**Kick-off: rolling tyre display rack**

Tyre shops want stock and an advert on the forecourt by day and locked up at night. One person should wheel the loaded rack out and back. We plan 2,000 a year.

**Must do**
- Show 12 car tyres standing upright, each 225 mm wide and 600 to 720 mm in diameter. Any tyre lifts out without moving another.
- Carry 200 kg of tyres, evenly spread, and 1.5 times that without lasting bend. No tyre support may bend more than 10 mm under the full load.
- Hold an upright sign board of at least 900 x 220 mm above the tyres.

**Limits**
- Passes loaded, sign and all, through a door 800 mm wide and 2,000 mm high in the clear. At most 1,900 mm long, to suit the storage bay.
- Empty mass 35 kg at most, for two people to lift up a step.
- No more than 200 N to start it, loaded, on level concrete.
- Stays upright on a sideways slope of 8 degrees, fully or partly loaded.
- Stands loaded in wind up to 10 m/s; the shop takes it in above that.
- Lives with rain, wet tyres and block paving. Thresholds are flush.

**Delivery and cost**
- Ships flat. The shop builds it with ordinary hand tools.
- Factory cost about 120 dollars, with tooling spread over the first two years.

**Who makes it**
We are a shop-fittings maker with laser, press brake, presses, saws, lathes and mills, tube and wire bending, spot and arc welding, and a powder line. Outside firms supply castings, plastic and rubber mouldings, plating, timber, printing, and stock hardware.

**Design reasoning**

## Twelve tyres in a 1,900 mm bay

I design for 227 kg (2,230 N), a margin over the 200 kg asked. The length and the door settle the arrangement.

| Question | Option | At the brief's limits | Verdict |
|---|---|---|---|
| Rows | one row of 12 | 12 x 225 = 2,700 mm | too long |
| | three rows of 4, 796 mm apart | top of a 600 mm tyre at about 2,300 mm | too high for the door |
| | **two rows of 6** | 1,350 mm of tyres | fits |
| Support | flat sheet decks, 1.5 mm | 13.9 kg for two; tyres roll off without lips | loses |
| | **two rails a row** | 11.3 kg for four; tyres centre themselves | chosen |
| Rolling | two wheels and two feet | the user lifts half of 256 kg, 1,260 N | impossible |
| | four swivel casters | 2,510 N x sin 8° = 350 N of side pull to hold | loses |
| | **two fixed wheels, two casters** | the fixed wheels resist side pull at their end | chosen |

The rails are 1,500 mm long. The bolt ends inside them leave 1,474 mm clear for six tyres.

## How deep a tyre should sit

The clear gap between rails is 394 mm. A 600 mm tyre sinks 76 mm and a 720 mm tyre 60 mm, so each must climb to leave. The smallest tyre spreads the rails most: it pushes outward with 0.88 of its downward force. A 480 mm gap would raise that to 1.34.

The rail tops are at 185.5 and 981.5 mm. A 600 mm tyre hangs 110 mm above the ground. The tiers are 796 mm apart so that a 720 mm tyre can roll out over the lower rail beneath a 600 mm one. The upper tyre's middle is 1,020 mm above the lower rail's inner edge and 197 mm across from it, which leaves √(197² + 1,020²) - 300 = 739 mm between them. A full upper tier sinks about 10 mm as its rails bend, so 729 mm remain. Tiers 756 mm apart would trap tyres above about 690 mm, and 786 mm would leave no margin. The price is a higher lift to the top tier.

## Rails that are pushed two ways

Each rail takes 557 N down and 490 N outward, spread along it. Treated as simply supported:

- Upright strip, 35 x 6 mm: bends 163 mm outward.
- Round tube, 19 x 2 mm: sags 30 mm.
- Rectangular tube, 35 x 20 x 2.5 mm: 3.3 mm down and 7.3 mm outward, 8.0 mm together.

The rectangular tube wins. Its bending stresses add up to about 118 MPa.

## End frames that ship flat

Each end is one peaked hoop of 19 x 2 mm tube, with two crossbars welded across its legs. The legs are 420 mm apart on centres and stay upright to 1,323 mm, past the middle of a 720 mm tyre on top, so an end tyre can lean on them. All bends share a 75 mm centre-line radius.

A tab welded on each rail end takes one M8 bolt through the crossbar. Leg and rail lie almost in line, so the bolt sits 35 mm inboard of the leg, where a spanner reaches. The load would then roll the rail about its two bolts. A peg on each tab, in a crossbar hole behind the leg, stops this.

There are no diagonals to block the tyres, so the corners take lengthwise sway. A 200 N push at 1,050 mm twists each end of a crossbar with about 200 x 970 / 8 = 24 N·m, or 65 MPa in 35 x 6 mm strip. Strip of 4 mm would have under a third of the stiffness.

## Wheels on a plain rod

Each wheel carries 256 kg x 9.81 / 4 = 630 N. The wheels run outside the legs, on a 530 mm track, for the side slope. Their load acts 45.5 mm outside the leg, so the 12.7 mm rod has 630 x 45.5 / 201 = 143 MPa. The rod slopes about 1.3 degrees at the legs; the 13.5 mm holes, once coated, allow 1.9.

The cost aim rules out our own wheel moulds. Stock 160 mm wheels with ball bearings roll easily, and push-on caps hold them without threads or grooves. The caps' teeth must bite, so the rod stays soft.

## The sign, the door and the wind

A 30 x 3 mm angle lies on both peaks and carries a 1,040 x 255 mm panel, whose top is at 1,964 mm. At 10 m/s, 75 Pa on 0.265 m² gives 20 N. A flanged bush through each peak seats the bar and keeps its M6 bolt from crushing the tube.

With the largest tyres, the whole side wind is some 165 N. Half of it, 83 N, would swing free casters, whose drag is about 50 N. So each caster has a pedal that locks both wheel and swivel. At a friction of 0.3, and with twelve light tyres of 7 kg, the locked casters grip with (12 x 7 + 29) x 9.81 / 2 x 0.3 = 166 N.

## Pieces, materials and processes

| Piece | Material | Process | What it asks of the shape |
|---|---|---|---|
| Hoops, 2 | S355 tube | CNC bend, then drill | one radius, straights to clamp |
| Crossbars, 4 | S355 strip | pierce and crop | stock width, square ends |
| Rails, 4 | S355 tube | saw, drill vents | stock section |
| Rail tabs, 8 | S355 strip | progressive die | half-sheared peg |
| Peak bushes, 2 | S355 bar | turn | flange higher than the weld beads |
| Sign bar | S235 angle | saw, drill | stock section |
| Sign panel | S235 sheet | laser | holes off the edge |
| Axle | S355 bright rod | cut, chamfer, zinc-plate | stock diameter |

Two press tools make 12 pieces of every rack, which pays at 2,000 a year. Black pieces are powder-coated after welding. Wheel legs drain through their open ends, caster legs and rails through 4 mm holes.

Bought: wheels, 75 mm total-lock casters with M10 stems, weld nuts, serrated lock washers, axle washers and caps, and all fasteners. A strap, its wall hook and two printed labels, which aren't drawn, ship with each rack. Wheels and casters are rated at 100 kg each and carry 64. Conical washers keep the rail bolts' clamp as the coat settles, and lock nuts stay put on paving.

## Order of assembly

1. Weld crossbars and bushes to the hoops, weld nuts to the caster legs, and tabs to the rails. Coat, then stick a warning label on each upper crossbar.
2. Bolt the rails between the end frames, vents down, nuts loose.
3. Pass the axle through. On each side add washer, wheel, washer and cap, and drive the cap home.
4. Screw in the casters.
5. Screw the panel to its bar, and bolt the bar to the peaks.
6. Stand the rack on a level floor, let all four wheels settle, and tighten.
7. Screw the hook to a wall, and strap the rack to it by an upper rail until it is loaded.

## Check against the brief

| Target | Verdict |
|---|---|
| 12 tyres, 225 mm wide | met: 1,474 mm clear a tier for 1,350 |
| 600 to 720 mm, each lifts out alone | met by calculation: 729 mm for a 720 mm tyre to pass a 600 mm one in a full upper tier |
| 200 kg, and 1.5 times that | rail 156 MPa and axle 183 MPa at 300 kg, against 355; welds to be tested |
| Support bends 10 mm at most | met by calculation: 8.0 mm at 227 kg |
| Sign 900 x 220 mm | met: 1,040 x 255 mm |
| Door 800 x 2,000 mm | met: 720 mm over the largest tyres, 587 mm over the axle caps, 1,964 mm high |
| Length 1,900 mm | met: 1,709 mm with the casters and their pedals swung outward |
| Mass 35 kg | met: 29 kg |
| Push 200 N | to be tested: 2,510 N x 0.04 = 100 N |
| Side slope 8 degrees | met by calculation: about 14 degrees full, 10.6 with only the upper tier full |
| Wind 10 m/s, loaded | met by calculation with both casters locked: it doesn't tip (about 175 N·m against 555, or 245 with twelve tyres of 7 kg), and the casters grip with 166 N against 83 N |
| Rain, wet tyres, paving | to be tested: powder coat, paint or zinc outside, drained tubes, lock nuts |
| Ships flat, hand tools | met: bolted joints; spanners, screwdriver, mallet |
| 120 dollars | not costed; stock sections, bought wheels and two press tools serve it, but pieces, bought parts and tooling over 4,000 racks must be priced before release |

Weak spots, of which I accept only the last:

- **Dead stops.** The full rack can't yet take one: I estimate that the corners yield at about 640 N on the upper tier, some 0.6 g when it is full. This needs a test; the loaded rack must be eased over any sill. The crossbars, the legs and their joints must be made stronger, sized by calculation and proved by running the full rack into a stop at walking pace, where it may bend but must stay standing and keep its tyres; the mass limit leaves 6 kg for this.
- **Light when empty.** About 35 N sideways at the sign's middle tips it. Load the lower tier first, and take the empty rack in. It ships with a strap and wall hook to hold it whenever it stands empty, and the labels on the upper crossbars warn the shop to use them. Wheels spread to the 720 mm of the largest tyres, with 6 kg of ballast, would only raise the 35 N to about 55 N. This stays open: the buyer must say whether strap and labels will do, or allow a wider or heavier rack, and hasn't answered yet.
- **Locks need a foot.** The rack must be parked on level ground with both pedals down; unlocked, it can swing in wind. It needs a brake that sets itself when the user lets go, or the buyer's word that pedals are enough, which isn't in yet.
- **Rails fit either way up.** Only the instructions keep the drains down. A rail fitted wrongly holds water, so the vents must be drilled in its upper face too; the model has them only in the underside.
- **Axle caps** are replaced once removed.

Open points:

- The model that follows doesn't have the stronger crossbars, legs and joints yet.
- They hold up its release, for safety.
- Also open are the vents in the rails' upper faces, the buyer's answers on the empty rack and on the pedals, and the factory cost.

design.py (build123d, millimetres) builds the pieces and their assembly, and ends with product, the parts list, where each made piece names the folder of its shop programs. Its other words: bodies: what moves as one, the first standing still; joins: how the copies of a body hold; joints: a tree, each at 0 in the pose drawn; flexible: thin and springy; rolls: how it runs on the floor; order: each copy with the way it comes from, and how far; show: about six seconds of the product at work; along: threaded on before the wire is fixed; carries: the load of its use; yearly: how many are made in a year; spec: the ratings, loads, sizes and flows of such a product.

FILE: design.py
"""Two-tier rolling tyre display rack: two welded end frames, four bolted rails and a sign."""
from math import radians, sin, sqrt, tan

from build123d import *


# Hoops
TUBE_D = 19
TUBE_WALL = 2
LEG_Y = 210  # the welding fixture holds the width over the legs within 1 mm
PEAK_Z = 1688
SHOULDER_ANGLE = 25
BEND_R = 75
WHEEL_LEG_Z = 45
BUSH_D, BUSH_L, BUSH_HOLE, BUSH_LEAD = 9.8, 23, 10, 0.2  # takes the peak bolt's clamping through the tube
BUSH_FLANGE_D, BUSH_FLANGE_H = 19, 3  # lifts the sign bar clear of the 2 mm beads
DRAIN_D, DRAIN_Z = 4, 6  # just above the closed end of each caster leg

# Rails, their end tabs, and the crossbars
TIERS = (168, 964)  # a 720 mm tyre rolls out beneath a 600 mm one
RAIL_L, RAIL_W, RAIL_H, RAIL_R = 1500, 20, 35, 3.5
RAIL_WALL = 2.5
RAIL_Y = 207
VENT_D, VENT_X = 4, 700  # weld vents and drains in the underside
STRIP_W = 35
STRIP_T = 6  # the corners take all lengthwise sway
CROSSBAR_L = 445
TAB_L = 60  # welded over the rail's end, behind the crossbar
BOLT_Y = 175
PEG_D, PEG_H, PEG_HOLE = 8, 2, 8.8  # half-shear behind the leg that keeps a rail from rolling about its bolts
M6_HOLE, M8_HOLE = 6.6, 9  # ISO 273 medium

# Sign and its angle bar
BAR_LEG, BAR_T = 30, 3  # EN 10056 angle, drawn without its root radius of 5, which the sign clears
BAR_L, BAR_GAUGE, BAR_BEVEL = 1568, 18, 20
SIGN_L, SIGN_H, SIGN_R = 1040, 255, 12
SIGN_T = 1.5
SIGN_SCREWS, SIGN_PITCH, SIGN_EDGE = 4, 320, 9.5

# Stock ball-bearing wheels; a wheel's z runs outward from the middle of its tread
WHEEL_D, WHEEL_W, TREAD_R = 160, 40, 7
RIM_D, RIM_LAND, DISH_D, DISH_Z, DISC_R = 142, 4, 112, 13, 3
SWELL_D, SWELL_H = 60, 4
HUB_D, HUB_L, HUB_OUT = 38, 57, 14.5  # a 2 1/4 inch offset hub, measured over its bearings
BEARING_D, BEARING_W, BEARING_BORE = 28.6, 8, 12.85  # 1 1/8 inch wheel bearings for a 1/2 inch axle
SLEEVE_D, SLEEVE_PROUD = 18, 1  # their inner rings and spacer
AXLE_D, AXLE_CHAMFER = 12.7, 1  # 1/2 inch bright rod, left soft for the caps to bite
AXLE_HOLE = 13.5  # lets the loaded rod slope without jamming
END_PLAY = 1  # of each wheel, with both caps driven home on the rod's ends
WASHER_D, WASHER_BORE, WASHER_T = 24, 13, 2.5  # ISO 7089 M12 on each side of a wheel
CAP_D, CAP_H = 24, 11  # push-on cap for a 1/2 inch rod
CAP_T, TEETH, TEETH_TIGHT = 0.5, 6, 0.4  # the cap's strip, and its sprung teeth before the rod spreads them

# Casters and their sockets
CASTER_H, CASTER_TRAIL = 102, 32
CASTER_WHEEL_D, CASTER_WHEEL_W, CASTER_PIN_D = 75, 24, 8
CASTER_RIM_D, CASTER_TREAD_R, CASTER_DISH = 60, 6, 2
RACE_D, RACE_H, STEM_AF, STEM_HEX_H = 42, 6, 17, 6
FORK_T, FORK_GAP, FORK_CROWN, FORK_EYE_R = 2.5, 26, 10, 12
HOOD_L, HOOD_GAP = 50, 3
PEDAL_L, PEDAL_X, PEDAL_Z = 30, 24, 33  # locks wheel and swivel; placed from the wheel's middle
CASTER_TURNS = (-8, 20)
STEM_D, STEM_PITCH, STEM_L = 10, 1.5, 20  # M10 caster stem
LOCK_D, LOCK_BORE, LOCK_T = 18, 10.5, 0.9  # DIN 6798 A washer, pressed flat, that locks the stem
SOCKET_AF, SOCKET_H, PILOT_D, PILOT_H = 17, 8, 12.5, 1.2  # DIN 929 M10 weld nut on the leg's end

# Fasteners: across flats, height of the bolt's head, of the nut's hexagon and of the whole nut
HEXAGONS = {6: (10, 4, 5.2, 7), 8: (13, 5.3, 6.8, 9.2)}
SIGN_SCREW_D, PAN_D, PAN_H = 6, 12, 4.6
RAIL_BOLT_D, FLANGE_D, FLANGE_T, FLANGE_HEAD_H = 8, 18, 1.2, 8  # DIN 6921
SPRING_D, SPRING_BORE, SPRING_T = 18, 8.4, 2  # DIN 6796 washer, pressed flat, that follows as the coat settles
RAIL_BOLT_L, PEAK_BOLT_L, SIGN_SCREW_L = 25, 35, 16

# Sizes that follow
SIDES = (-1, 1)
CROSSBAR_X = RAIL_L / 2 + STRIP_T
HOOP_X = CROSSBAR_X + STRIP_T + TUBE_D / 2
GABLE_Z = PEAK_Z + BEND_R * (1 / sin(radians(SHOULDER_ANGLE)) - 1)
SHOULDER_Z = GABLE_Z - LEG_Y / tan(radians(SHOULDER_ANGLE))
CASTER_LEG_Z = CASTER_H + LOCK_T + SOCKET_H
TAB_END = CROSSBAR_L / 2 - BOLT_Y
PEG_X = LEG_Y - BOLT_Y
BAR_Z = PEAK_Z + TUBE_D / 2 + BUSH_FLANGE_H
SIGN_Y, SIGN_Z = BAR_GAUGE - BAR_T, BAR_Z + BAR_GAUGE
SIGN_XS = [(i - (SIGN_SCREWS - 1) / 2) * SIGN_PITCH for i in range(SIGN_SCREWS)]
AXLE_Z = WHEEL_D / 2
HUB_IN = HUB_L - HUB_OUT
INNER_WASHER_Y = LEG_Y + TUBE_D / 2
WHEEL_Y = INNER_WASHER_Y + WASHER_T + END_PLAY / 2 + HUB_IN
OUTER_WASHER_Y = WHEEL_Y + HUB_OUT + END_PLAY / 2
CAP_Y = OUTER_WASHER_Y + WASHER_T
AXLE_L = 2 * (CAP_Y + CAP_H - CAP_T)
FORK_TOP = -STEM_HEX_H - RACE_H
CASTER_PIN_Z = CASTER_WHEEL_D / 2 - CASTER_H

UP = (Align.CENTER, Align.CENTER, Align.MIN)
DOWN = (Align.CENTER, Align.CENTER, Align.MAX)
ON_BASE = (Align.CENTER, Align.MIN)


def hoop(foot_z):
    """A peaked hoop whose legs end foot_z above the floor, drilled for the peak bush."""
    with BuildPart() as part:
        with BuildLine(Plane.YZ) as path:
            FilletPolyline((-LEG_Y, foot_z), (-LEG_Y, SHOULDER_Z), (0, GABLE_Z),
                           (LEG_Y, SHOULDER_Z), (LEG_Y, foot_z), radius=BEND_R)
        with BuildSketch(Plane.XY.offset(foot_z)), Locations((0, -LEG_Y)):
            Circle(TUBE_D / 2)
            Circle(TUBE_D / 2 - TUBE_WALL, mode=Mode.SUBTRACT)
        sweep(path=path.line)
        with Locations((0, 0, PEAK_Z)):
            Cylinder(BUSH_HOLE / 2, 2 * TUBE_D, mode=Mode.SUBTRACT)
    return part.part


def make_caster_hoop():
    with BuildPart() as part:
        add(hoop(CASTER_LEG_Z))
        with BuildSketch(Plane.YZ), Locations([(side * LEG_Y, CASTER_LEG_Z + DRAIN_Z) for side in SIDES]):
            Circle(DRAIN_D / 2)
        extrude(amount=-TUBE_D, mode=Mode.SUBTRACT)
    return part.part


def make_wheel_hoop():
    with BuildPart() as part:
        add(hoop(WHEEL_LEG_Z))
        with BuildSketch(Plane.XZ), Locations((0, AXLE_Z)):
            Circle(AXLE_HOLE / 2)
        extrude(amount=LEG_Y + TUBE_D, both=True, mode=Mode.SUBTRACT)
    return part.part


def make_peak_bush():
    """Its flange is the sign bar's flat seat, and the nut bears on its other end."""
    with BuildPart() as part:
        Cylinder(BUSH_D / 2, BUSH_L, align=UP)
        chamfer(part.edges().sort_by(Axis.Z)[-1], BUSH_LEAD)
        Cylinder(BUSH_FLANGE_D / 2, BUSH_FLANGE_H, align=UP)
        Hole(M6_HOLE / 2)
    return part.part


def make_crossbar():
    with BuildPart() as part:
        Box(CROSSBAR_L, STRIP_W, STRIP_T, align=UP)
        with GridLocations(2 * BOLT_Y, 0, 2, 1):
            Hole(M8_HOLE / 2)
        with GridLocations(2 * LEG_Y, 0, 2, 1):
            Hole(PEG_HOLE / 2)
    return part.part


def make_rail():
    with BuildPart() as part:
        with BuildSketch(Plane.YZ):
            RectangleRounded(RAIL_W, RAIL_H, RAIL_R)
            offset(amount=-RAIL_WALL, mode=Mode.SUBTRACT)
        extrude(amount=RAIL_L / 2, both=True)
        with GridLocations(2 * VENT_X, 0, 2, 1):
            Cylinder(VENT_D / 2, RAIL_H, align=DOWN, mode=Mode.SUBTRACT)
    return part.part


def make_rail_tab():
    with BuildPart() as part:
        with Locations((TAB_END - TAB_L / 2, 0)):
            Box(TAB_L, STRIP_W, STRIP_T, align=UP)
        Hole(M8_HOLE / 2)
        with Locations((PEG_X, 0, STRIP_T)):
            Cylinder(PEG_D / 2, PEG_H, align=UP)
        with Locations((PEG_X, 0)):
            Cylinder(PEG_D / 2, PEG_H, align=UP, mode=Mode.SUBTRACT)
    return part.part


def make_sign_bar():
    """An equal angle with its heel on the x axis: one leg lies on the peaks, the other backs the sign."""
    with BuildPart() as part:
        with BuildSketch(Plane.YZ):
            Rectangle(BAR_LEG, BAR_T, align=Align.MIN)
            Rectangle(BAR_T, BAR_LEG, align=Align.MIN)
        extrude(amount=BAR_L / 2, both=True)
        with BuildSketch(Plane.XZ):
            Trapezoid(BAR_L, BAR_LEG, 90 - BAR_BEVEL, align=ON_BASE)
        extrude(amount=-BAR_LEG, mode=Mode.INTERSECT)
        with Locations([(side * HOOP_X, BAR_GAUGE) for side in SIDES]):
            Hole(M6_HOLE / 2)
        with Locations(Plane.XZ), Locations([(x, BAR_GAUGE) for x in SIGN_XS]):
            Hole(M6_HOLE / 2)
    return part.part


def make_sign_panel():
    with BuildPart() as part:
        with BuildSketch(), Locations((0, SIGN_H / 2 - SIGN_EDGE)):
            RectangleRounded(SIGN_L, SIGN_H, SIGN_R)
        extrude(amount=SIGN_T)
        with Locations([(x, 0) for x in SIGN_XS]):
            Hole(M6_HOLE / 2)
    return part.part


def make_axle():
    with BuildPart() as part:
        Cylinder(AXLE_D / 2, AXLE_L)
        chamfer(part.edges().filter_by(GeomType.CIRCLE), AXLE_CHAMFER)
    return part.part


def make_wheel_hub():
    """The wheel's turning part: two dished steel discs on a hub tube that projects toward the leg."""
    rim, face, hub, swell = RIM_D / 2, WHEEL_W / 2, HUB_D / 2, SWELL_D / 2
    with BuildPart() as part:
        with BuildSketch(Plane.XZ) as section:
            Polygon((hub, 0), (rim, 0), (rim, face), (rim - RIM_LAND, face), (DISH_D / 2, DISH_Z),
                    (swell + SWELL_H, DISH_Z), (swell, DISH_Z + SWELL_H), (hub, DISH_Z + SWELL_H), align=None)
            fillet(section.vertices().filter_by(lambda v: v.Y > 0 and v.X < rim), DISC_R)
            mirror(about=Plane.XZ)
            with Locations((BEARING_D / 2, SLEEVE_PROUD - HUB_IN)):
                Rectangle(hub - BEARING_D / 2, HUB_L - 2 * SLEEVE_PROUD, align=Align.MIN)
        revolve(axis=Axis.Z)
    return part.part


def make_wheel_bearings():
    """The wheel's fixed part: two shielded bearings and their spacer, which stand still on the axle."""
    with BuildPart() as part:
        with Locations((0, 0, -HUB_IN)):
            Cylinder(SLEEVE_D / 2, HUB_L, align=UP)
        with Locations((0, 0, SLEEVE_PROUD - HUB_IN), (0, 0, HUB_OUT - SLEEVE_PROUD - BEARING_W)):
            Cylinder(BEARING_D / 2, BEARING_W, align=UP)
        Hole(BEARING_BORE / 2)
    return part.part


def make_tyre(d, bore, width, shoulder):
    with BuildPart() as part:
        Cylinder(d / 2, width)
        fillet(part.edges().filter_by(GeomType.CIRCLE), shoulder)
        Hole(bore / 2)
    return part.part


def make_caster_socket():
    with BuildPart() as part:
        with BuildSketch():
            RegularPolygon(SOCKET_AF / 2, 6, major_radius=False)
        extrude(amount=SOCKET_H)
        Cylinder(PILOT_D / 2, SOCKET_H + PILOT_H, align=UP)
        Hole(STEM_D / 2)
    return part.part


def make_caster_stem():
    """The caster's fixed part: threaded stem, spanner hexagon and upper race."""
    with BuildPart() as part:
        with Locations((0, 0, FORK_TOP)):
            Cylinder(RACE_D / 2 - FORK_T, RACE_H, align=UP)
        fillet(part.edges().sort_by(Axis.Z)[-1], RACE_H - 1)
        with BuildSketch():
            RegularPolygon(STEM_AF / 2, 6, major_radius=False)
        extrude(amount=-STEM_HEX_H)
        Cylinder(STEM_D / 2, STEM_L, align=UP)
    return part.part


def make_caster_fork():
    """The caster's swivelling part: crown, two cheeks, a hood with the lock pedal, and the riveted wheel pin."""
    shoulder, hood = FORK_TOP - FORK_T - FORK_EYE_R, CASTER_WHEEL_D / 2 + HOOD_GAP
    with BuildPart() as part:
        with Locations((0, 0, FORK_TOP)):
            Cylinder(RACE_D / 2, FORK_CROWN, align=DOWN)
        fillet(part.edges().sort_by(Axis.Z)[-1], FORK_T)
        with BuildSketch(Plane.XZ.offset(FORK_GAP / 2)):
            Polygon((-FORK_T, shoulder), (CASTER_TRAIL, CASTER_PIN_Z), (RACE_D / 2, shoulder - FORK_CROWN),
                    (FORK_T, shoulder), align=None)
            offset(amount=FORK_EYE_R)
        extrude(amount=FORK_T)
        with BuildSketch(Plane.XZ), Locations((CASTER_TRAIL, CASTER_PIN_Z)):
            Circle(hood + FORK_T)
            Circle(hood, mode=Mode.SUBTRACT)
            Rectangle(HOOD_L, CASTER_WHEEL_D, align=ON_BASE, mode=Mode.INTERSECT)
            with Locations((PEDAL_X, PEDAL_Z)):
                Rectangle(PEDAL_L, FORK_T, align=Align.MIN)
        extrude(amount=FORK_GAP / 2 + FORK_T)
        with Locations(Plane.XZ), Locations((CASTER_TRAIL, CASTER_PIN_Z)):
            Cylinder(CASTER_PIN_D / 2, FORK_GAP / 2 + 2 * FORK_T, align=UP)
        mirror(about=Plane.XZ)
    return part.part


def make_caster_wheel():
    with BuildPart() as part:
        Cylinder(CASTER_RIM_D / 2, CASTER_WHEEL_W)
        with BuildSketch(*part.faces().filter_by(Axis.Z)):
            Circle(CASTER_RIM_D / 2 - CASTER_DISH)
            Circle(CASTER_PIN_D, mode=Mode.SUBTRACT)
        extrude(amount=-CASTER_DISH, mode=Mode.SUBTRACT)
        Hole(CASTER_PIN_D / 2 + 0.1)
    return part.part


def make_washer(d, bore, thickness):
    with BuildPart() as part:
        Cylinder(d / 2, thickness, align=UP)
        Hole(bore / 2)
    return part.part


def make_axle_cap():
    with BuildPart() as part:
        Cylinder(CAP_D / 2, CAP_H, align=UP)
        fillet(part.edges().sort_by(Axis.Z)[-1], CAP_H / 2)
        offset(amount=-CAP_T, mode=Mode.SUBTRACT)
        with BuildSketch():
            Circle((AXLE_D - TEETH_TIGHT) / 2)
            with PolarLocations(AXLE_D / 2, TEETH):
                Rectangle(AXLE_D / 2, 2 * CAP_T)
        extrude(amount=CAP_T, mode=Mode.SUBTRACT)
    return part.part


def make_bolt(d, length):
    flats, head, _, _ = HEXAGONS[d]
    with BuildPart() as part:
        with BuildSketch():
            RegularPolygon(flats / 2, 6, major_radius=False)
        extrude(amount=head)
        Cylinder(d / 2, length, align=DOWN)
    return part.part


def make_rail_bolt():
    with BuildPart() as part:
        with BuildSketch():
            RegularPolygon(HEXAGONS[RAIL_BOLT_D][0] / 2, 6, major_radius=False)
        extrude(amount=FLANGE_HEAD_H)
        Cylinder(FLANGE_D / 2, FLANGE_T, align=UP)
        Cylinder(RAIL_BOLT_D / 2, RAIL_BOLT_L, align=DOWN)
    return part.part


def make_lock_nut(d):
    flats, _, hexagon, height = HEXAGONS[d]
    with BuildPart() as part:
        with BuildSketch():
            RegularPolygon(flats / 2, 6, major_radius=False)
        extrude(amount=hexagon)
        Cylinder(flats / 2 - 0.5, height, align=UP)
        fillet(part.edges().sort_by(Axis.Z)[-1], 1)
        Hole(d / 2)
    return part.part


def make_sign_screw():
    with BuildPart() as part:
        Cylinder(PAN_D / 2, PAN_H, align=UP)
        fillet(part.edges().sort_by(Axis.Z)[-1], PAN_H / 2)
        Cylinder(SIGN_SCREW_D / 2, SIGN_SCREW_L, align=DOWN)
        with BuildSketch(Plane.XY.offset(PAN_H)):
            Rectangle(PAN_D / 2, 1)
            Rectangle(1, PAN_D / 2)
        extrude(amount=-PAN_H / 2, mode=Mode.SUBTRACT)
    return part.part


def on_axle(y):
    """The front and the rear place on the axle, y from its middle, with z outward."""
    return [Pos(HOOP_X, side * y, AXLE_Z) * Rot(X=-90 * side) for side in SIDES]


def at_corners(x, way):
    """The eight places on the rail bolts' axes, rail by rail, with z outward (1) or inward (-1)."""
    return [Location(Plane((end * x, side * BOLT_Y, z), x_dir=(0, side, 0), z_dir=(end * way, 0, 0)))
            for z in TIERS for side in SIDES for end in SIDES]


CROSSBARS = [Location(Plane((end * CROSSBAR_X, 0, z), x_dir=(0, 1, 0), z_dir=(end, 0, 0)))
             for end in SIDES for z in TIERS]
CASTERS = [Pos(-HOOP_X, side * LEG_Y, CASTER_H) * Rot(Z=turn) for side, turn in zip(SIDES, CASTER_TURNS)]
CASTER_WHEELS = [place * Pos(CASTER_TRAIL, 0, CASTER_PIN_Z) * Rot(X=-90) for place in CASTERS]

if __name__ == "__main__":
    crossbar, rail, tab, socket = make_crossbar(), make_rail(), make_rail_tab(), make_caster_socket()
    bush, hub, bearings, cap = make_peak_bush(), make_wheel_hub(), make_wheel_bearings(), make_axle_cap()
    tyre = make_tyre(WHEEL_D, RIM_D, WHEEL_W, TREAD_R)
    washer, lock_washer = make_washer(WASHER_D, WASHER_BORE, WASHER_T), make_washer(LOCK_D, LOCK_BORE, LOCK_T)
    spring_washer = make_washer(SPRING_D, SPRING_BORE, SPRING_T)
    stem, fork, caster_wheel = make_caster_stem(), make_caster_fork(), make_caster_wheel()
    caster_tyre = make_tyre(CASTER_WHEEL_D, CASTER_RIM_D, CASTER_WHEEL_W, CASTER_TREAD_R)
    rail_bolt, peak_bolt, sign_screw = make_rail_bolt(), make_bolt(6, PEAK_BOLT_L), make_sign_screw()
    nut_m8, nut_m6 = make_lock_nut(RAIL_BOLT_D), make_lock_nut(6)
    assembly = Compound(children=[
        Pos(X=HOOP_X) * make_wheel_hoop(),  # Wheel hoop-1
        Pos(X=-HOOP_X) * make_caster_hoop(),  # Caster hoop-1
        *[Pos(end * HOOP_X, 0, BAR_Z) * Rot(X=180) * bush for end in SIDES],  # Peak bush
        *[place * crossbar for place in CROSSBARS],  # Crossbar
        *[Pos(0, side * RAIL_Y, z) * rail for z in TIERS for side in SIDES],  # Rail
        *[place * tab for place in at_corners(RAIL_L / 2, 1)],  # Rail tab
        *[place * rail_bolt for place in at_corners(CROSSBAR_X + STRIP_T, 1)],  # Rail bolt
        *[place * spring_washer for place in at_corners(RAIL_L / 2, -1)],  # Rail washer
        *[place * nut_m8 for place in at_corners(RAIL_L / 2 - SPRING_T, -1)],  # Rail nut
        Pos(0, BAR_GAUGE, BAR_Z) * Rot(Z=180) * make_sign_bar(),  # Sign bar-1
        *[Pos(end * HOOP_X, 0, BAR_Z + BAR_T) * peak_bolt for end in SIDES],  # Peak bolt
        *[Pos(end * HOOP_X, 0, BAR_Z - BUSH_L) * Rot(X=180) * nut_m6 for end in SIDES],  # Peak nut
        Pos(0, SIGN_Y, SIGN_Z) * Rot(X=90) * make_sign_panel(),  # Sign panel-1
        *[Pos(x, SIGN_Y - SIGN_T, SIGN_Z) * Rot(X=90) * sign_screw for x in SIGN_XS],  # Sign screw
        *[Pos(x, BAR_GAUGE, SIGN_Z) * Rot(X=-90) * nut_m6 for x in SIGN_XS],  # Sign nut
        Pos(HOOP_X, 0, AXLE_Z) * Rot(X=90) * make_axle(),  # Axle-1
        *[place * washer for place in on_axle(INNER_WASHER_Y) + on_axle(OUTER_WASHER_Y)],  # Axle washer
        *[place * bearings for place in on_axle(WHEEL_Y)],  # Wheel bearings
        *[place * hub for place in on_axle(WHEEL_Y)],  # Wheel hub
        *[place * tyre for place in on_axle(WHEEL_Y)],  # Tyre
        *[place * cap for place in on_axle(CAP_Y)],  # Axle cap
        *[Pos(-HOOP_X, side * LEG_Y, CASTER_H + LOCK_T) * socket for side in SIDES],  # Caster socket
        *[place * lock_washer for place in CASTERS],  # Lock washer
        *[place * stem for place in CASTERS],  # Caster stem
        *[place * fork for place in CASTERS],  # Caster fork
        *[place * caster_wheel for place in CASTER_WHEELS],  # Caster wheel
        *[place * caster_tyre for place in CASTER_WHEELS],  # Caster tyre
    ])


def copies(piece, *numbers):
    return [f"{piece}-{n}" for n in numbers]


def put(names, way, travel=40):
    return {"put": names, "from": way, "travel": travel}


def hinge(name, on, place, axis):
    return {"name": name, "type": "hinge", "on": on, "moves": name, "at": list(place.position), "axis": list(axis)}


RATED_N = 2230  # 227 kg of tyres on the two tiers
SPREAD = 0.88  # a 600 mm tyre's outward push on a rail, over its downward push
PUSH_N, HAND_Z = 200, 1050  # to start the loaded rack
WHEEL = "steel disc wheel 160 x 40, rubber tyre, ball bearings, 12.7 bore, 57 offset hub, 100 kg"
CASTER = "total-lock swivel caster 75 mm, 100 kg, stem M10x20"
PAIR = ((1, "front", -1), (2, "rear", 1))
LEFT, RIGHT, FOUR = (1, 3, 5, 7), (2, 4, 6, 8), (1, 2, 3, 4)

product = {
    "name": "Two-tier rolling tyre display rack",
    "yearly": 2000,

    "pieces": {
        # The black finish is powder coat
        "Wheel hoop": {"folder": "wheel_hoop", "material": "structural steel S355", "finish": "black paint"},
        "Caster hoop": {"folder": "caster_hoop", "material": "structural steel S355", "finish": "black paint"},
        "Peak bush": {"folder": "peak_bush", "material": "structural steel S355", "finish": "black paint"},
        "Crossbar": {"folder": "crossbar", "material": "structural steel S355", "finish": "black paint"},
        "Rail": {"folder": "rail", "material": "structural steel S355", "finish": "black paint"},
        "Rail tab": {"folder": "rail_tab", "material": "structural steel S355", "finish": "black paint"},
        "Sign bar": {"folder": "sign_bar", "material": "mild steel S235", "finish": "black paint"},
        "Sign panel": {"folder": "sign_panel", "material": "mild steel S235", "finish": "black paint"},
        "Axle": {"folder": "axle", "material": "structural steel S355", "finish": "zinc steel"},
        # The hollow between the discs is drawn solid
        "Wheel hub": {"bought": WHEEL, "material": "steel DC01", "finish": "#cfd0d2 paint", "grams": 400},
        "Wheel bearings": {"bought": WHEEL, "finish": "zinc steel"},
        "Tyre": {"bought": WHEEL, "material": "rubber NR", "finish": "black rubber"},
        "Caster socket": {"bought": "hexagon weld nut DIN 929 M10", "material": "cold-heading steel C10C",
                          "finish": "black paint",
                          "threads": [{"male": False, "d": STEM_D, "pitch": STEM_PITCH,
                                       "from": [0, 0, 0], "to": [0, 0, SOCKET_H + PILOT_H]}]},

        "Caster stem": {"bought": CASTER, "finish": "zinc steel",
                        "threads": [{"male": True, "d": STEM_D, "pitch": STEM_PITCH,
                                     "from": [0, 0, 0], "to": [0, 0, STEM_L]}]},
        "Caster fork": {"bought": CASTER, "finish": "zinc steel"},
        "Caster wheel": {"bought": CASTER, "material": "PP", "finish": "#a4a5a0 plastic"},
        "Caster tyre": {"bought": CASTER, "material": "TPE", "finish": "#4a4a48 plastic"},
        "Lock washer": {"bought": "serrated lock washer DIN 6798 A 10.5", "material": "spring steel", "finish": "zinc steel"},
        "Axle cap": {"bought": "capped push nut for 12.7 mm rod", "material": "spring steel", "finish": "zinc steel",
                     "flexible": True},
        "Axle washer": {"bought": "ISO7089 M12"},
        "Rail bolt": {"bought": f"hexagon flange bolt DIN 6921 M8x{RAIL_BOLT_L}, class 8.8",
                      "material": "bolt steel 23MnB4", "finish": "zinc steel",
                      "threads": [{"male": True, "d": RAIL_BOLT_D, "pitch": 1.25,
                                   "from": [0, 0, 0], "to": [0, 0, -RAIL_BOLT_L]}]},
        "Rail washer": {"bought": "conical spring washer DIN 6796 8", "material": "spring steel", "finish": "zinc steel"},
        "Rail nut": {"bought": "ISO7040 M8"},
        "Peak bolt": {"bought": f"ISO4017 M6x{PEAK_BOLT_L}"},
        "Peak nut": {"bought": "ISO7040 M6"},
        "Sign screw": {"bought": f"ISO7045 M6x{SIGN_SCREW_L}"},
        "Sign nut": {"bought": "ISO7040 M6"},
    },
    "bodies": {
        # The axle, its washers and the bearings count as frame, though they float by the end play
        "frame": ["Wheel hoop-1"],
        **{f"{name} wheel": [f"Wheel hub-{n}", f"Tyre-{n}"] for n, name, _ in PAIR},
        **{f"{name} swivel": [f"Caster fork-{n}"] for n, name, _ in PAIR},
        **{f"{name} caster wheel": [f"Caster wheel-{n}", f"Caster tyre-{n}"] for n, name, _ in PAIR},
    },
    "joins": [
        # MIG: flare-bevel welds along the legs, a bead on each side of a bush's flange, a seam round each rail end and weld nut
        ["Peak bush-1", "Caster hoop-1", "weld"],
        ["Peak bush-2", "Wheel hoop-1", "weld"],
        *[[bar, "Caster hoop-1", "weld"] for bar in copies("Crossbar", 1, 2)],
        *[[bar, "Wheel hoop-1", "weld"] for bar in copies("Crossbar", 3, 4)],
        *[[end, f"Rail-{n}", "weld"] for n in FOUR for end in copies("Rail tab", 2 * n - 1, 2 * n)],
        *[[nut, "Caster hoop-1", "weld"] for nut in copies("Caster socket", 1, 2)],
        # A cap is tapped on until the rod's end meets its crown, and its sprung teeth bite the rod
        *[[f"Axle cap-{n}", "Axle-1", "clamp"] for n in (1, 2)],
    ],
    "joints": [
        *[hinge(f"{name} wheel", "frame", on_axle(WHEEL_Y)[n - 1], (0, 1, 0)) for n, name, _ in PAIR],
        *[hinge(f"{name} swivel", "frame", CASTERS[n - 1], (0, 0, 1)) for n, name, _ in PAIR],
        *[hinge(f"{name} caster wheel", f"{name} swivel", place, place.z_axis.direction)
          for (_, name, _), place in zip(PAIR, CASTER_WHEELS)],
    ],
    "rolls": {"along": [1, 0, 0],
              "wheels": [*[[f"{name} wheel", f"Tyre-{n}"] for n, name, _ in PAIR],
                         *[[f"{name} caster wheel", f"Caster tyre-{n}"] for n, name, _ in PAIR]]},
    "order": [
        {"put": ["Wheel hoop-1"]},
        put(copies("Crossbar", 3, 4), [-1, 0, 0]),
        put(["Peak bush-2"], [0, 0, 1]),
        {"group": "caster frame", "steps": [{"put": ["Caster hoop-1"]}, put(copies("Crossbar", 1, 2), [1, 0, 0]),
                                            put(["Peak bush-1"], [0, 0, 1]), put(copies("Caster socket", 1, 2), [0, 0, -1])]},
        *[{"group": f"rail {n}", "steps": [{"put": [f"Rail-{n}"]}, put([f"Rail tab-{2 * n - 1}"], [-1, 0, 0]),
                                           put([f"Rail tab-{2 * n}"], [1, 0, 0])]} for n in FOUR],
        # The six weldments are coated before they are bolted together
        *[put([f"@rail {n}"], [-1, 0, 0]) for n in FOUR],
        put(copies("Rail bolt", *RIGHT), [1, 0, 0]),
        put(copies("Rail washer", *RIGHT), [-1, 0, 0]),
        put(copies("Rail nut", *RIGHT), [-1, 0, 0]),
        put(["@caster frame"], [-1, 0, 0]),
        put(copies("Rail bolt", *LEFT), [-1, 0, 0]),
        put(copies("Rail washer", *LEFT), [1, 0, 0]),
        put(copies("Rail nut", *LEFT), [1, 0, 0]),
        put(["Axle-1"], [0, -1, 0], AXLE_L),
        *[step for n, _, side in PAIR for step in (
            put([f"Axle washer-{n}"], [0, side, 0], 80),
            put([f"Wheel bearings-{n}", f"Wheel hub-{n}", f"Tyre-{n}"], [0, side, 0], 80),
            put([f"Axle washer-{n + 2}"], [0, side, 0]),
            put([f"Axle cap-{n}"], [0, side, 0]))],
        # A lock washer rides up on its caster's stem, which is screwed in
        put(copies("Lock washer", 1, 2), [0, 0, -1]),
        *[put([f"Caster stem-{n}", f"Caster fork-{n}", f"Caster wheel-{n}", f"Caster tyre-{n}"], [0, 0, -1])
          for n in (1, 2)],
        {"group": "sign", "steps": [{"put": ["Sign bar-1"]}, put(["Sign panel-1"], [0, -1, 0]),
                                    put(copies("Sign screw", *FOUR), [0, -1, 0]),
                                    put(copies("Sign nut", *FOUR), [0, 1, 0])]},
        put(["@sign"], [0, 0, 1]),
        put(copies("Peak bolt", 1, 2), [0, 0, 1]),
        put(copies("Peak nut", 1, 2), [0, 0, -1]),
    ],
    "show": [
        {"move": {"front swivel": -CASTER_TURNS[0], "rear swivel": -CASTER_TURNS[1]}, "seconds": 0.5},
        {"move": {"roll": -600}, "seconds": 2.2},
        {"move": {"front swivel": 180 - CASTER_TURNS[0], "rear swivel": 180 - CASTER_TURNS[1]}, "seconds": 1.1},
        {"move": {"roll": 0}, "seconds": 2.2},
    ],
    "carries": [{"on": copies("Rail", *FOUR), "newtons": RATED_N}],
    "spec": {
        "size": [1645, 590, 1965],
        "loads": [{"on": "Rail-3", "newtons": round(RATED_N / 4 * sqrt(1 + SPREAD ** 2)), "way": [0, -SPREAD, -1]},
                  {"on": "Caster hoop-1", "newtons": PUSH_N, "way": [1, 0, 0], "at": [-HOOP_X, -LEG_Y, HAND_Z]}],
    },
}
